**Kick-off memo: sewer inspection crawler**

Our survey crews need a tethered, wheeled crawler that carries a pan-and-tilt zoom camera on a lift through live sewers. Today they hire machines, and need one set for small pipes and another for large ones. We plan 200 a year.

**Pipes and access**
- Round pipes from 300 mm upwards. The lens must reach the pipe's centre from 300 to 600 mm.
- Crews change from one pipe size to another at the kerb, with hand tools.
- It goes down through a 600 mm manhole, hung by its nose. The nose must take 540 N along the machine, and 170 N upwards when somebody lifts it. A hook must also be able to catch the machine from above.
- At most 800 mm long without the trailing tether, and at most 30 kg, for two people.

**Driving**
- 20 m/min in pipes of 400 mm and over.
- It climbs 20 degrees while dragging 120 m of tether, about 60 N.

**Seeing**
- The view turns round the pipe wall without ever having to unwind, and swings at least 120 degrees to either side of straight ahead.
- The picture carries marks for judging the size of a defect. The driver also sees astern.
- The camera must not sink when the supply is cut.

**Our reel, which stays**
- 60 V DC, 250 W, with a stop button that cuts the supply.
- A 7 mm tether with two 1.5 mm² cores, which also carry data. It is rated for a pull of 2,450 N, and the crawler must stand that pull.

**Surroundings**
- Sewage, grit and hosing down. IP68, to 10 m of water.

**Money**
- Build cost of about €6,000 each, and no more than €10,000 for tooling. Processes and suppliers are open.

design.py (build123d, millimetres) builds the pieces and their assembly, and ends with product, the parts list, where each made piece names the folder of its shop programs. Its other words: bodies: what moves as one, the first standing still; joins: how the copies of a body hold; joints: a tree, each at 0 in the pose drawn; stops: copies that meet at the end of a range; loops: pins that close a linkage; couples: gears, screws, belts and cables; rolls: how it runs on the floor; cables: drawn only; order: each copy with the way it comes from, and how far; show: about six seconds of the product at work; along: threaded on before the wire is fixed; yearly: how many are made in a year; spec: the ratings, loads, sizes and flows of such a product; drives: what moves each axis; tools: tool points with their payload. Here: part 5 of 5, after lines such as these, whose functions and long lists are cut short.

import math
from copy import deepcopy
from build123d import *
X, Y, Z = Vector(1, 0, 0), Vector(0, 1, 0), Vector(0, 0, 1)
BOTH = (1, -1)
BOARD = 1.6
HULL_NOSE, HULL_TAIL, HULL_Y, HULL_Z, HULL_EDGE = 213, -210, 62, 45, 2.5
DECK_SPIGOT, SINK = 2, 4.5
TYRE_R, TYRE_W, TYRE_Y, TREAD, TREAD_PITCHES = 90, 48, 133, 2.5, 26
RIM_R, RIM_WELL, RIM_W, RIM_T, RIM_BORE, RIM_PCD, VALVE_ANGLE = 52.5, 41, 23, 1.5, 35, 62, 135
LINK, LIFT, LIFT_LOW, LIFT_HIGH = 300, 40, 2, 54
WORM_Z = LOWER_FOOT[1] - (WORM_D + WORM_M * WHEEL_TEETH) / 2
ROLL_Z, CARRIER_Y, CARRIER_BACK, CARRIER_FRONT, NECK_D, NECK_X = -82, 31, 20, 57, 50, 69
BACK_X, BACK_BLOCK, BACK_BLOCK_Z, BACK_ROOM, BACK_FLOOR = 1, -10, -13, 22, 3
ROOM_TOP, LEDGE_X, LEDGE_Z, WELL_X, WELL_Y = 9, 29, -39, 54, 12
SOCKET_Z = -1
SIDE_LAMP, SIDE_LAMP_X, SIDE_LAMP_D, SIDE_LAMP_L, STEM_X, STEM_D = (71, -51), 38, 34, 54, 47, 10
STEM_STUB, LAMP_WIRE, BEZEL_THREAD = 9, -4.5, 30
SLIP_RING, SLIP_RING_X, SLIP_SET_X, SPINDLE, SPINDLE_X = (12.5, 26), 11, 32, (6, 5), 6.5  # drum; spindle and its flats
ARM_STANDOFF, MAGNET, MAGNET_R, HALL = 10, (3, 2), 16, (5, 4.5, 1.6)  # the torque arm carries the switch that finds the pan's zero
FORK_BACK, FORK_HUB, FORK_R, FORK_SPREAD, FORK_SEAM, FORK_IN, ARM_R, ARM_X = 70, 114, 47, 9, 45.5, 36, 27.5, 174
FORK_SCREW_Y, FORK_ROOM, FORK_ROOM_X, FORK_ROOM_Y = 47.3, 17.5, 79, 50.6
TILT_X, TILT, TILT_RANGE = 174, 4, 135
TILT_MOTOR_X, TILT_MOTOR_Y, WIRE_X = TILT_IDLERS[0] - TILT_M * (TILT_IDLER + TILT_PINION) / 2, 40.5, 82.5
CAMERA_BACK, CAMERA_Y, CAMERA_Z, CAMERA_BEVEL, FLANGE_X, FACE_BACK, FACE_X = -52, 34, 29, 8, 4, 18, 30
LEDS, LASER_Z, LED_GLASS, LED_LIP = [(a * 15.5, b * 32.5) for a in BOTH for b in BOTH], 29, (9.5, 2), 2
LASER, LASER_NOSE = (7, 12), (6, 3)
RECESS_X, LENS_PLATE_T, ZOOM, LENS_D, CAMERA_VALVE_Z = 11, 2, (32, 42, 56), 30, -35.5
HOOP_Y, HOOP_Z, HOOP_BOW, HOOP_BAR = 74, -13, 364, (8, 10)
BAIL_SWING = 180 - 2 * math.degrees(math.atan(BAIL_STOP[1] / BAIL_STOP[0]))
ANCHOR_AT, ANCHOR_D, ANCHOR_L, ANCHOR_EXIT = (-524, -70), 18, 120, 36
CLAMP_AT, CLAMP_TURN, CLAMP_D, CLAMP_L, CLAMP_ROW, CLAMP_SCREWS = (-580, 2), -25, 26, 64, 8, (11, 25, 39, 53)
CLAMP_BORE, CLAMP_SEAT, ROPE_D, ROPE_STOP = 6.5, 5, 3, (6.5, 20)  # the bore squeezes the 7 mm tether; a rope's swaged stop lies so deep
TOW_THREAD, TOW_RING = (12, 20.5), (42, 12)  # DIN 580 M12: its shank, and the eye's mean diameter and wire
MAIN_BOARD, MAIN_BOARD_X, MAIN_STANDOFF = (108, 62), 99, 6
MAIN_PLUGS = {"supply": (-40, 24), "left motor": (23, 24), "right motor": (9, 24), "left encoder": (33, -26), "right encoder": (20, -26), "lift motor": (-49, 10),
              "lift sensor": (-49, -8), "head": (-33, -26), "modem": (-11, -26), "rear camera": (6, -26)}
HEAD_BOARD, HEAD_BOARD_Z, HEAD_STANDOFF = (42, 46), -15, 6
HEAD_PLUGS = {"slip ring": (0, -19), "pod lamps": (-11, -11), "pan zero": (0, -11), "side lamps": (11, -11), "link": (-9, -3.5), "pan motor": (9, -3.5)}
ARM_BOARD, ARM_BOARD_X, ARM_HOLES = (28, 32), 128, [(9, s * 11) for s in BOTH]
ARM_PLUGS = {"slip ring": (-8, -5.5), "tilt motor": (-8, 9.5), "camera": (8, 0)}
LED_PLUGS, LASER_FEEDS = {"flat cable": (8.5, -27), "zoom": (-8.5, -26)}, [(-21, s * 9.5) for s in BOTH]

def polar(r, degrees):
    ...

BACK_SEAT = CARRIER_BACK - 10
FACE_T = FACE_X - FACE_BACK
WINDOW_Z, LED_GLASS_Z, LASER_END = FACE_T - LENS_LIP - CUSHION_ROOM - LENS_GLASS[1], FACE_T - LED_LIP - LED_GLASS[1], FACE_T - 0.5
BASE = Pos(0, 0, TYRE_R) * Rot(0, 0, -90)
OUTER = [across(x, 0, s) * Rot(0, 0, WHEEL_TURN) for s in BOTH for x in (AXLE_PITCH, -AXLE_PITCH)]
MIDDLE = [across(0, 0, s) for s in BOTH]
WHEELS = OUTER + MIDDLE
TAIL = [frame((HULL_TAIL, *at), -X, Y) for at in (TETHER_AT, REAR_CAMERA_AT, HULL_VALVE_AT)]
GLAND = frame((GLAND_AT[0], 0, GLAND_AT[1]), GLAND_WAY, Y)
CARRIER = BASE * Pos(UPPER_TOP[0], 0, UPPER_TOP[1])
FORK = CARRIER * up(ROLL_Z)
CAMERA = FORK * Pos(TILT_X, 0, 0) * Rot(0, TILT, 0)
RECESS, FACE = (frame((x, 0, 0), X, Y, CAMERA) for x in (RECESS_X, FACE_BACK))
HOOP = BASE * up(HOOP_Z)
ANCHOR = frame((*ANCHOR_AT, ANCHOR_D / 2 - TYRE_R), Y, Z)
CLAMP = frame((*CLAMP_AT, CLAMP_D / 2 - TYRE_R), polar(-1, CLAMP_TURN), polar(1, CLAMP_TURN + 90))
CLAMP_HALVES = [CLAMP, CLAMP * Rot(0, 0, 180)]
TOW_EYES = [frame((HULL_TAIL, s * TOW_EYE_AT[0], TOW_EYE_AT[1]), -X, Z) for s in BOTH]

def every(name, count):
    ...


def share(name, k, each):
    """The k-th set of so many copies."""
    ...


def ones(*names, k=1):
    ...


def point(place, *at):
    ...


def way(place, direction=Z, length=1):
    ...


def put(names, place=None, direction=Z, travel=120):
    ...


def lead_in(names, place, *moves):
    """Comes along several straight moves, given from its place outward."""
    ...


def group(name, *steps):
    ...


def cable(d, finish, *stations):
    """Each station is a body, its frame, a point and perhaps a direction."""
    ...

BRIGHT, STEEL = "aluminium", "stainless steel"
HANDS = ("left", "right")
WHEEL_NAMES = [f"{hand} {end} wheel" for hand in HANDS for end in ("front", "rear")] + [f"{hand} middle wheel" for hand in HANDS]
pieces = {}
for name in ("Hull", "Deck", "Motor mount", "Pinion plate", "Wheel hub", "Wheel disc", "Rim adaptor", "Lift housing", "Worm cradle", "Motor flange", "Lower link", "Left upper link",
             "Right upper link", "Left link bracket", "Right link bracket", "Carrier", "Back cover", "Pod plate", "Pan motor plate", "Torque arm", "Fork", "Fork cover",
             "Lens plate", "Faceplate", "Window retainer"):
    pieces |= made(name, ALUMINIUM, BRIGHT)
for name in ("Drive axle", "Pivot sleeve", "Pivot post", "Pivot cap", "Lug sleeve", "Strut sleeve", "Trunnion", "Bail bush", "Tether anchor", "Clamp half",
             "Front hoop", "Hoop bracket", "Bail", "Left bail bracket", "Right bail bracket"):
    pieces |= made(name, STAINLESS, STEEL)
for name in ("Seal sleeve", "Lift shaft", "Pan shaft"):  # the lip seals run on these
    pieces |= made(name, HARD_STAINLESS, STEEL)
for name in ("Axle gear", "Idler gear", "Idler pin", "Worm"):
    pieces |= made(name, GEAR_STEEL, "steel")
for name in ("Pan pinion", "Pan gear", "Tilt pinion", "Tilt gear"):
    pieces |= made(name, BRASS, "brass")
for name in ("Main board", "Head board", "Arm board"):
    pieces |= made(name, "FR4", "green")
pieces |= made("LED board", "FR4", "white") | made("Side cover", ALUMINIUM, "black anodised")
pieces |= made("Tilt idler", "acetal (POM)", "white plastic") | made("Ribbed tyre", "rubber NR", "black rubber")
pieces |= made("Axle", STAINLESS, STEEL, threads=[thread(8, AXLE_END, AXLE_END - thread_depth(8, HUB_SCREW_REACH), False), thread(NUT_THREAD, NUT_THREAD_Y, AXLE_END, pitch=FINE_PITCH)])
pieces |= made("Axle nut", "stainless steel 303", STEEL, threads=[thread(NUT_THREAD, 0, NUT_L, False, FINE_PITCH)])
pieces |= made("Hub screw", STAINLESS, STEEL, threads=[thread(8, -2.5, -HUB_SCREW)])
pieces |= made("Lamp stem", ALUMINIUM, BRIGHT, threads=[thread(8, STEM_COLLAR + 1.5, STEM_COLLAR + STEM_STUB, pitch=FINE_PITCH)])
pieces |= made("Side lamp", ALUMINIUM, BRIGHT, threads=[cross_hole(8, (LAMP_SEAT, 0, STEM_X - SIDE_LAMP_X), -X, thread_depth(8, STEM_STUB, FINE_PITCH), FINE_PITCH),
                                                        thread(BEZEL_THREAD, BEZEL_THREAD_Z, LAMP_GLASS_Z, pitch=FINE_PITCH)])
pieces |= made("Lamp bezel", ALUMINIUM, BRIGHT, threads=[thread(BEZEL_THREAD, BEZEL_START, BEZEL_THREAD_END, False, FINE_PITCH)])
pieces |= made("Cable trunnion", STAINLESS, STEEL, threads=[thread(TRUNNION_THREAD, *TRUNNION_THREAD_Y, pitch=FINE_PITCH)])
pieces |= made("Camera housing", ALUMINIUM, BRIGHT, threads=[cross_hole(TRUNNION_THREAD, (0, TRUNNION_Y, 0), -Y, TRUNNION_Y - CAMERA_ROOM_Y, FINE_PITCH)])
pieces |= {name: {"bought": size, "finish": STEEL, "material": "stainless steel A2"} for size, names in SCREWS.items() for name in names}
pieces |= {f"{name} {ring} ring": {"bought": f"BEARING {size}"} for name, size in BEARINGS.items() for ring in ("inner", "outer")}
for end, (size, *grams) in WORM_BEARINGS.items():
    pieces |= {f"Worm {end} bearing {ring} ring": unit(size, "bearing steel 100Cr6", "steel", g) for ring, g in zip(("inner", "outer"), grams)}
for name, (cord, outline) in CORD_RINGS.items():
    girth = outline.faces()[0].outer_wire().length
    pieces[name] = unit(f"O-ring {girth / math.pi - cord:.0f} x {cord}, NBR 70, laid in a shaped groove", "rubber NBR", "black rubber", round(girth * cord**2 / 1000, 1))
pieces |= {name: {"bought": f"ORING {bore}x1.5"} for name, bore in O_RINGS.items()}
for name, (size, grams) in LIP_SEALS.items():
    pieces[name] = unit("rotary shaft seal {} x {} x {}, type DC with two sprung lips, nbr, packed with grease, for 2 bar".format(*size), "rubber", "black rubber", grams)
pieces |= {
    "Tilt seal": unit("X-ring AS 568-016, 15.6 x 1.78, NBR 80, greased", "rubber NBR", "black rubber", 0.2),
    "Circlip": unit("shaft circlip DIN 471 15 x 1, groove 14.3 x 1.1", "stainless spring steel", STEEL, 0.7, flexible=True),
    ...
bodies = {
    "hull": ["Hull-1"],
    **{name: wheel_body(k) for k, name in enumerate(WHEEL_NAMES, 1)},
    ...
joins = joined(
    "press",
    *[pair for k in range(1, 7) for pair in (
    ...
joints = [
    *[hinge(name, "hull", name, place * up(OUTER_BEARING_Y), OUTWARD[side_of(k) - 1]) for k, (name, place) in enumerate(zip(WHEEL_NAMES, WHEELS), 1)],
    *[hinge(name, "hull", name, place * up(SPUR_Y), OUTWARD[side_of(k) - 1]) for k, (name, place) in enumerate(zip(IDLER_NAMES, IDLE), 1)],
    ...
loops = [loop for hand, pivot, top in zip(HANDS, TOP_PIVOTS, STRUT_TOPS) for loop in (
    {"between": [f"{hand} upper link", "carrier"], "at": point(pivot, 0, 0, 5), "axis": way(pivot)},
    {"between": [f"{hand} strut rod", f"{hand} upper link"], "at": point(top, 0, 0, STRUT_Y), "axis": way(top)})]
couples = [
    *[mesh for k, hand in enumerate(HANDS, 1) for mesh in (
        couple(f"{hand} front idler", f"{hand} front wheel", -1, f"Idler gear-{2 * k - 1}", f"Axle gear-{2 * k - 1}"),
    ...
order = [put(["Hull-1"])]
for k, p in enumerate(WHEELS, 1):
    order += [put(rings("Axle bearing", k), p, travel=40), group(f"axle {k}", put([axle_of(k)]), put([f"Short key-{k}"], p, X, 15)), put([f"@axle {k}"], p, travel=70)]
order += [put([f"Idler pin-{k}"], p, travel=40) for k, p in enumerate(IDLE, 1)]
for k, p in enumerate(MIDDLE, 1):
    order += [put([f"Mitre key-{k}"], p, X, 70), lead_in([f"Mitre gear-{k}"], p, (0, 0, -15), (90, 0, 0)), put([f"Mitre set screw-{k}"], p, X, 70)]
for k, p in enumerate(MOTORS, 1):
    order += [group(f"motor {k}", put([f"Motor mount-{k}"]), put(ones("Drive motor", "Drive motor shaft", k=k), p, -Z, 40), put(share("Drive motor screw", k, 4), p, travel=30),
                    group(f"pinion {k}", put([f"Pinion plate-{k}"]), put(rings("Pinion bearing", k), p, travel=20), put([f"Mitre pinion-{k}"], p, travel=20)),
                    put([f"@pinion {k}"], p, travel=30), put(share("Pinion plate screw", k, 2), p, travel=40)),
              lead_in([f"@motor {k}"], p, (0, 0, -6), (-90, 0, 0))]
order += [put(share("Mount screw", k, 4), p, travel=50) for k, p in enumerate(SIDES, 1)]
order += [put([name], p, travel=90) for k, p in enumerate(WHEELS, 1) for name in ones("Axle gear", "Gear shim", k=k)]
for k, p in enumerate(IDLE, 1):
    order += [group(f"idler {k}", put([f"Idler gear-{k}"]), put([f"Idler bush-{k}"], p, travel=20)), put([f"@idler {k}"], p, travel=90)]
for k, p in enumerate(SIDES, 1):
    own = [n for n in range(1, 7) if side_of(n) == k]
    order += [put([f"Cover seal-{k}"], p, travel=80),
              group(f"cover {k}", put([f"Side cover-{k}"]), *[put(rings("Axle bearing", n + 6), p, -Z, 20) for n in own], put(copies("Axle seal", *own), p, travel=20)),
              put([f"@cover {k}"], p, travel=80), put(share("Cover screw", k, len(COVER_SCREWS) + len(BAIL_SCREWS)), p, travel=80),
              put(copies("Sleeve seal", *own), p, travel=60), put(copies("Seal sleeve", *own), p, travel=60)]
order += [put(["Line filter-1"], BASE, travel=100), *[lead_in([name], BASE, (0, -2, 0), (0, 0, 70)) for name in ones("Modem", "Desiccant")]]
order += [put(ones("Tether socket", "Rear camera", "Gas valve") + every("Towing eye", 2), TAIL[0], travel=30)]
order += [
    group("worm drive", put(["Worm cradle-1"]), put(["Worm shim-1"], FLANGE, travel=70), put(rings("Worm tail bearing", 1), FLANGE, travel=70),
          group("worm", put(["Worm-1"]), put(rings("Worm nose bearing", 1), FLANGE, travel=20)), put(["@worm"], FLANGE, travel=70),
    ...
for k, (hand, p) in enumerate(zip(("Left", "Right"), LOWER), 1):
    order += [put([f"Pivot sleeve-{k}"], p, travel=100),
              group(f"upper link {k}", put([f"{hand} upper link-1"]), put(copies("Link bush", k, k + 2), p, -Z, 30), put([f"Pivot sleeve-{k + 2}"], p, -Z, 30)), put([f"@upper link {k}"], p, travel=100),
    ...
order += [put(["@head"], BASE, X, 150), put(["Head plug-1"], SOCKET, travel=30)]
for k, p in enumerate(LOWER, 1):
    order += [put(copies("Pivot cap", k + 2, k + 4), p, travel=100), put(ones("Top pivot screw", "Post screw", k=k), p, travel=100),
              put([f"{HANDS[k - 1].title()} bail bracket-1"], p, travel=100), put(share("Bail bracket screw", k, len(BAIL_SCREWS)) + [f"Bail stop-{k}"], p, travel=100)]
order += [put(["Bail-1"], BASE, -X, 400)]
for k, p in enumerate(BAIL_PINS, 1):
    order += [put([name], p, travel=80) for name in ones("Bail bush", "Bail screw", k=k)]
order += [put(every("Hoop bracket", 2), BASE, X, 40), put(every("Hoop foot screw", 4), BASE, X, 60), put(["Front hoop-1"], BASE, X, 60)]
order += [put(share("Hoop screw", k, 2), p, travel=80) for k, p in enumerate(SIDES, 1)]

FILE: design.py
for k, p in enumerate(WHEELS, 1):
    order += [put([f"Wheel key-{k}"], p, X, 20),
              group(f"small wheel {k}", put([f"Wheel hub-{k}"]), put([f"Ribbed tyre-{k}"], p, travel=40), put([f"Wheel disc-{k}"], p, travel=30), put(share("Disc screw", k, 3), p, travel=30)),
              put([f"@small wheel {k}"], p, travel=70)]
for k, p in enumerate(MIDDLE, 1):
    order += [put([f"Axle washer-{k}"], p, travel=40), put([f"Axle screw-{k}"], p, travel=50)]
for k, p in enumerate(OUTER, 1):
    order += [put([f"Axle nut-{k}"], p, travel=30),
              group(f"air wheel {k}", put(ones("Tyre", "Inner tube", k=k)), put([f"Rim half-{2 * k}"], p, -Z, 40), put([f"Rim half-{2 * k - 1}"], p, travel=40),
                    lead_in([f"Tyre valve-{k}"], p * Rot(0, 0, VALVE_ANGLE), (-4, 0, 0), (0, 0, 40)), put([f"Rim adaptor-{k}"], p, -Z, 40), put(share("Drive pin", k, 2), p, -Z, 20),
                    put(share("Rim spacer", k, 4), p, travel=40), put(share("Rim screw", k, 4), p, travel=50)),
              put([f"@air wheel {k}"], p, travel=40), put([f"Hub screw-{k}"], p, travel=50)]
order += [put(["Tether plug-1"], TAIL[0], travel=30), put(["Tether anchor-1"], BASE, travel=40),
          group("clamp", put(["Clamp half-1"]), put(["Clamp half-2"], CLAMP, -X, 20), *[put(share("Clamp screw", k, len(CLAMP_SCREWS)), p, X, 30) for k, p in enumerate(CLAMP_HALVES, 1)]),
          put(["@clamp"], BASE, travel=40)]

ORANGE, LOOM, FLOOR = "#f26a14 rubber", "black rubber", 3.5 - TYRE_R
PLUG_END = BACK_BLOCK - 27


def run(d, body, place, *points, finish=LOOM):
    """A lead that stays on one body."""
    return cable(d, finish, *[(body, place, at) for at in points])


def on_main(name, high=8):
    """The top of a plug that hangs under the main board."""
    x, y = MAIN_PLUGS[name]
    return MAIN_BOARD_X + x, -y, HULL_Z - DECK_SPIGOT - MAIN_STANDOFF - BOARD - high


def on_head(name):
    y, z = HEAD_PLUGS[name]
    return LEDGE_X - HEAD_STANDOFF - BOARD - 5, y, HEAD_BOARD_Z + z


def on_arm(name, mouth):
    x, z = ARM_PLUGS[name]
    return ARM_BOARD_X + x + mouth, FORK_SEAM + BOARD + 1.4, -z


def on_lamps(y, z, high):
    return RECESS_X + LENS_PLATE_T + BOARD + high, y, z


POWER_PLUG = 16.5  # JST VH, mated
SPRING_Y, SPRING_R, SPRING_STEPS = (FORK_SEAM + FORK_ROOM_Y) / 2, (16, 10), 24


def clock_spring():
    """Three turns of flat cable on edge, which wind and unwind by 0.4 turn each way."""
    turns = [polar(SPRING_R[0] + (SPRING_R[1] - SPRING_R[0]) * k / SPRING_STEPS, 90 - 45 * k) for k in range(SPRING_STEPS + 1)]
    return [("fork", FORK, (TILT_X + x, SPRING_Y, -z)) for x, z in turns]


# Supply: 60 V from the reel, which has the fuse and the stop button that cuts every drive. 120 m of 2 x 1.5 mm2 leave 48 V at the rated 4.2 A.
# The main board holds the drive motors back to keep the crawler at 4.17 A, the reel's 250 W; without that, peaks would reach 6.4 A and leave 42 V.
# Tether socket > line filter > converter; the modem taps the pair ahead of the filter, which keeps its carrier in and the converter's ripple out.
# The filter's electrolytic is the converter's input capacitor, and damps the tether's inductance.
# 24 V, 10 A: converter (limited to 12.5 A) > main board (10 A fuse, surge diode). 12 V, 1 A and 5 V, 0.2 A: regulators on the main board.
# Drive motors (24 V, 3 A, limited to 4.5 A): the main board's two large bridges, on four timer outputs; their encoders: its counter inputs; a lead each.
# A changeover relay between each bridge and its motor drops out with the supply and shorts the motor. Its coil is fed from the converter ahead of a diode that leads on to the bridges, so that a rolling motor, which gives 20.6 V at 43 rpm, can't hold it in.
# Lift motor (24 V, 0.5 A, limited to 0.6 A; the worm needs no brake): third bridge. Lift sensor, and the board's own attitude and pressure sensors: analogue inputs.
# Rear camera and modem: 12 V; data and video over the tether's pair.
# Head: 24 V, 1.2 A behind a 1.6 A fuse, RS-485 and video through the lift cable to the head board, which makes 12 V and 5 V and reads the head's gas fill.
# It has a switch each for the four lamps, the camera's LEDs and the lasers.
# Pan motor and tilt motor (12 V, limited to 0.5 A): two bridges on the head board; only their encoders and the pan switch take its 5 V.
# After power-up or a slip of a clutch, the tilt finds its zero at its stop and the pan at its switch.
# Tilt motor, zoom camera, LEDs and lasers: through the slip ring to the arm board, and on from there by a flat cable to the LED board.
# Leads of wires side by side have their thickness as d. Each one between hull and deck has a loop that lets the deck rise 90 mm for plugging.
cables = [
    cable(7, ORANGE, ("hull", ANCHOR, (0, 0, ANCHOR_EXIT), -Y), ("hull", CLAMP, (0, 0, 0), Z), ("hull", CLAMP, (0, 0, CLAMP_L), Z), ("hull", BASE, (-754, 85, FLOOR)), ("hull", BASE, (-960, 130, FLOOR))),
    cable(7, ORANGE, ("hull", ANCHOR, (0, 0, ANCHOR_L - 10), Z), ("hull", BASE, (-490, 114, FLOOR)), ("hull", BASE, (-417, 89, FLOOR)), ("hull", BASE, (-345, 10, -45)), ("hull", TAIL[0], (0, 0, 62), -Z)),
    # Bridle: two legs of stainless wire rope that break at 4.7 kN each, shorter than the tether's loop, so that anchor and plug take no pull; their shackles are left out
    *[cable(ROPE_D, STEEL, ("hull", half, (CLAMP_ROW, 0, ROPE_STOP[1]), -Z), ("hull", half, (CLAMP_ROW, 0, 0), -Z), ("hull", BASE, (-524, s * 12 - 15, -63)), ("hull", BASE, (-400, s * 30 - 14, -34)),
            ("hull", eye, (0, 0, TOW_RING[0] + TOW_RING[1]), -Z)) for s, half, eye in zip(BOTH, CLAMP_HALVES, TOW_EYES)],
    # 265 mm from gland to plug; the raised lift needs 250
    cable(8, ORANGE, ("hull", GLAND, (0, 0, -6), Z), ("hull", GLAND, (0, 0, 24), Z), ("hull", BASE, (50, -7, 133)), ("hull", BASE, (64, -13, 165)), ("hull", BASE, (47, -4, 199)),
          ("carrier", CARRIER, (-101, 10, -55)), ("carrier", CARRIER, (-103, 11, -22)), ("carrier", CARRIER, (-78, 5, -1)), ("carrier", CARRIER, (PLUG_END, 0, SOCKET_Z), X)),
    run(2.6, "hull", BASE, (-196, 0, -8), (-187.5, 0, -12), (-183, 0, -21)),
    run(2, "hull", BASE, (-196, 3, -6), (-188, 7, -5), (-183, 19, -3), (-178, 27, -2), (-172, 29, -2)),
    run(2.6, "hull", BASE, (-165, 9, -21), (-165, 9, 3), (-166, 4, 15), (-167, -8, 20), (-168, -20, 15), (-169, -25, 3), (-171, -20, -9), (-172, -8, -14), (-174, 4, -9), (-175, 9, 3), (-175, 9, 30)),
    run(2.6, "hull", BASE, (-135, -18.5, 35), (-127, -25, 32), (-110, -27.5, 27), (-60, -27.5, 27), (25, -27, 32.5), (41, -27.5, 22.5), (43.5, -29.5, 1.5), (57.5, -26.5, -4), (65, -24, 7), on_main("supply", POWER_PLUG)),
    run(2, "hull", BASE, (146, -9, -7), (141, -21, -16), (120, -26, -26), (82, -26, -27.5), (71, -26, -15), (82, -26, -3), (110, -24, -4), (122, -24, 8), on_main("left motor", POWER_PLUG)),
    run(1.2, "hull", BASE, (146, 20, -9), (141, 30, -14), (120, 32, -22), (86, 32, -22), (76, 32, -12), (86, 32, -2), (118, 32, 0), (131, 28, 13), on_main("left encoder")),
    run(2, "hull", BASE, (-146, -17, 12), (-142, -27, 22), (-125, -33, 30), (-60, -33, 30), (28, -33, 30), (47, -33, 20), (54, -33, -10), (70, -33, -24), (92, -32, -18), (106, -28, 2), on_main("right motor", POWER_PLUG)),
    run(1.2, "hull", BASE, (-146, -3, 16.5), (-144, 6, 20), (-134, 22, 21), (-105, 31, 21), (30, 31, 22), (46, 33, 18), (54, 34, -4), (70, 34.5, -4), (100, 33, 6), (117, 28, 15), on_main("right encoder")),
    run(1.2, "hull", BASE, on_main("lift motor"), (46, -9.5, 23), (41, -8, 24), (38, -4, 31), (36, -2, 37), (32, 0, WORM_Z)),
    run(1.2, "hull", BASE, on_main("lift sensor"), (47, 5, 23.5), (41, -6, 27), (38, -14, 36), (31, -13.5, 48), (27, -13, 55), (10, -12, 63), (-45, -11, 66), (-66, -11, 71)),
    run(1.5, "hull", BASE, on_main("head"), (62, 25, 22), (52, 21, 22), (40, 15, 32), (31, 13.5, 48), (27, 12.5, 55), (8, 9, 62), (-8, 2, 70), (-6, 0, 81), (2.8, 0, 89.8)),
    run(1.2, "hull", BASE, (-114, 34, 16), (-111, 34, 23), (-98, 34, 26), (-60, 34, 26), (0, 34, 26), (32, 34.5, 25.5), (43.5, 32.5, 15.5), (46.5, 30, -12), (56, 30, -23.5), (66.5, 29.5, -12), (72, 31, 6), (86, 28, 19.5), on_main("modem")),
    run(1.5, "hull", BASE, (-196, 0, 26), (-189, 5, 24), (-183, 19, 23), (-165, 26, 27), (-130, 27, 30), (28, 27, 30), (44, 27, 15), (55, 28, 1.5), (68, 28.5, 6), (90, 28, 12.5), (102.5, 26, 18), on_main("rear camera")),
    run(1, "carrier", CARRIER, (BACK_SEAT, 0, SOCKET_Z), (14, -2, -4), (14, -14, -13), (8, -18.5, -24.5), (6.5, -20.5, -39.5), (7.5, -15.5, -43.5), (8, -9.5, -40), (8, -10.5, -26), (11, -9, -20), on_head("link")),
    *[run(1.5, "carrier", CARRIER, on_head("pod lamps"), (11.5, s - 9, -30), (10.5, s - 7, -38), (16, s - 6, -42.5), (28, s - 5, -42), (38, s - 4, -33), (43, s - 2, -16), (51, s * 1.4, -8),
          (58, s * 1.4, -7), (67, s * 1.4, -7), (74, s * 8, -7), (75, s * 20.5, -7)) for s in BOTH],
    *[run(1.5, "carrier", CARRIER, on_head("side lamps"), (11.5, s + 9, -30), (10.5, s + 7, -38), (16, s + 6, -42.5), (28, s + 5, -42.5), (40, s * 4 + 1, -43), (46, s * 8.5, -47), (STEM_X, s * 15, -51),
          (STEM_X, s * 40, -51), (STEM_X, s * 62, -51), (STEM_X, s * 70, -51), (51.5, s * (SIDE_LAMP[0] - LAMP_WIRE), -51), (58, s * (SIDE_LAMP[0] - LAMP_WIRE), -51), (70, s * (SIDE_LAMP[0] - LAMP_WIRE), -51)) for s in BOTH],
    run(0.8, "carrier", CARRIER, on_head("pan motor"), (10, 8, -21), (8, 5, -30), (9, 2, -41), (16, 1, -44.5), (42, 0, -45), (48, 0, -46), (50, 0, -48.8)),
    run(0.8, "carrier", CARRIER, on_head("pan zero"), (12, -1, -29), (11, -3, -38), (9.5, -5, -50), (9, -4, -58), (8.8, 0, ROLL_Z + MAGNET_R + HALL[1] / 2)),
    run(0.8, "carrier", CARRIER, on_head("slip ring"), (10, 0, -36), (5.5, 0, -44), (4.5, 0, -54), (4, 0, -76), (5, 0, -81), (SPINDLE_X, 0, ROLL_Z)),
    run(2.7, "fork", FORK, (SLIP_RING_X + SLIP_RING[1], 0, 0), (58, -0.5, 0), (73.5, -2.5, 0), (80.5, 1.5, 0), (84, 9.5, 0), (83, 25.5, 0), (81, 39.5, 0), (84, 46, 1), (90.5, 49, 3.5), (103.5, 47.5, 5), on_arm("slip ring", -3)),
    run(0.8, "fork", FORK, (TILT_MOTOR_X, 17.5, -3), (97, 38, -4), (100, 46, -5), (107, 48.5, -8), on_arm("tilt motor", -3)),
    cable(0.3, LOOM, ("fork", FORK, on_arm("camera", 3)), ("fork", FORK, (150, SPRING_Y, -7)), ("fork", FORK, (162, SPRING_Y, -14.5)), *clock_spring(),
          *[("camera", CAMERA, at) for at in ((7, SPRING_Y, -6.6), (9.5, SPRING_Y, -1.5), (7, SPRING_Y, 0), (2, 47.3, 0), (0, 44, 0), (0, 32, 0), (0, 22, 0), (1, 18.5, -3), (4, 18, -14), (7, 15, -20.5),
                                              (10.5, 10, -21.2), (14.5, 8.5, -21), on_lamps(LED_PLUGS["flat cable"][0], -23.5, 1.2))]),
    run(0.6, "camera", CAMERA, (-22, -16, -8), (-16, -18.5, -10), (-2, -18, -16), (6, -15.5, -21), (10.5, -11, -21.5), (14.5, -9, -21), on_lamps(LED_PLUGS["zoom"][0], -23.5, 1.9)),
    *[run(0.6, "camera", CAMERA, on_lamps(y, z, 4), (20.8, y + 1, z + s * 2), (19.5, -14, s * 14), (18.3, -6, s * 19), (16, -2, s * 23.5), (16.5, -0.5, s * 27.5), (FACE_BACK + LASER_END - LASER[1], 0, s * LASER_Z))
      for s, (y, z) in zip(BOTH, LASER_FEEDS)],
]

product = {
    "name": "Tethered sewer inspection crawler with lifting pan-and-tilt camera",
    "yearly": 200,
    "pieces": pieces,
    "bodies": bodies,
    "joins": joins,
    "joints": joints,
    "stops": [{"joint": "bail", "at": at, "between": ["Bail-1", "Bail stop-1"]} for at in (0, round(BAIL_SWING, 1))]
    + [{"joint": "tilt", "at": TILT + s * TILT_RANGE, "between": ["Tilt gear-1", "Tilt stop-1"]} for s in BOTH],
    "loops": loops,
    "couples": couples,
    "rolls": {"along": way(BASE, X), "wheels": [[name, f"Tyre-{k}"] for k, name in enumerate(WHEEL_NAMES[:4], 1)]},
    "drives": [
        *[{"joint": f"{hand} front wheel", "by": ones("Drive motor", "Drive motor shaft", k=k), "rated": 9.5, "peak": 14, "speed": 300} for k, hand in enumerate(HANDS, 1)],
        {"joint": "lift", "by": ones("Lift motor", "Lift motor shaft"), "rated": 25, "peak": 36, "speed": 5},
        {"joint": "pan", "by": ones("Pan motor", "Pan motor shaft"), "rated": 0.65, "peak": 1.2, "speed": 30},
        {"joint": "tilt", "by": ones("Tilt motor", "Tilt motor shaft"), "rated": 0.4, "peak": 0.7, "speed": 36},
    ],
    "tools": [{"on": "Faceplate-1", "at": point(FACE, 0, 0, FACE_T), "payload_kg": 0}],
    "cables": cables,
    "order": order,
    "show": [
        {"light": True, "seconds": 0.3},
        {"move": {"lift": LIFT_LOW + 8 - LIFT}, "seconds": 1},
        {"move": {"roll": 300}, "seconds": 1.3},
        {"move": {"lift": LIFT_HIGH - LIFT, "tilt": 70}, "seconds": 1.4},
        {"move": {"pan": 360}, "seconds": 1.8},
        {"move": {"lift": 0, "tilt": 0, "roll": 0}, "seconds": 1.2},
    ],
    "spec": {
        "grams": 25000,
        "volts": 60, "watts": 250, "ip": 68,
        "loads": [
            *[{"on": eye, "newtons": 1225, "way": way(BASE, -X)} for eye in every("Towing eye", 2)],  # half of the tether's rating each
            {"on": "Front hoop-1", "newtons": 170, "way": way(BASE), "at": point(HOOP, HOOP_BOW + HOOP_Y, 0, 0)},  # twice what lifts the nose
            {"on": "Front hoop-1", "newtons": 540, "way": way(BASE, X), "at": point(HOOP, HOOP_BOW + HOOP_Y, 0, 0)},
            {"in": "Hull-1", "bar": 1},  # the gas fill, which balances 10 m of water
        ],
    },
}
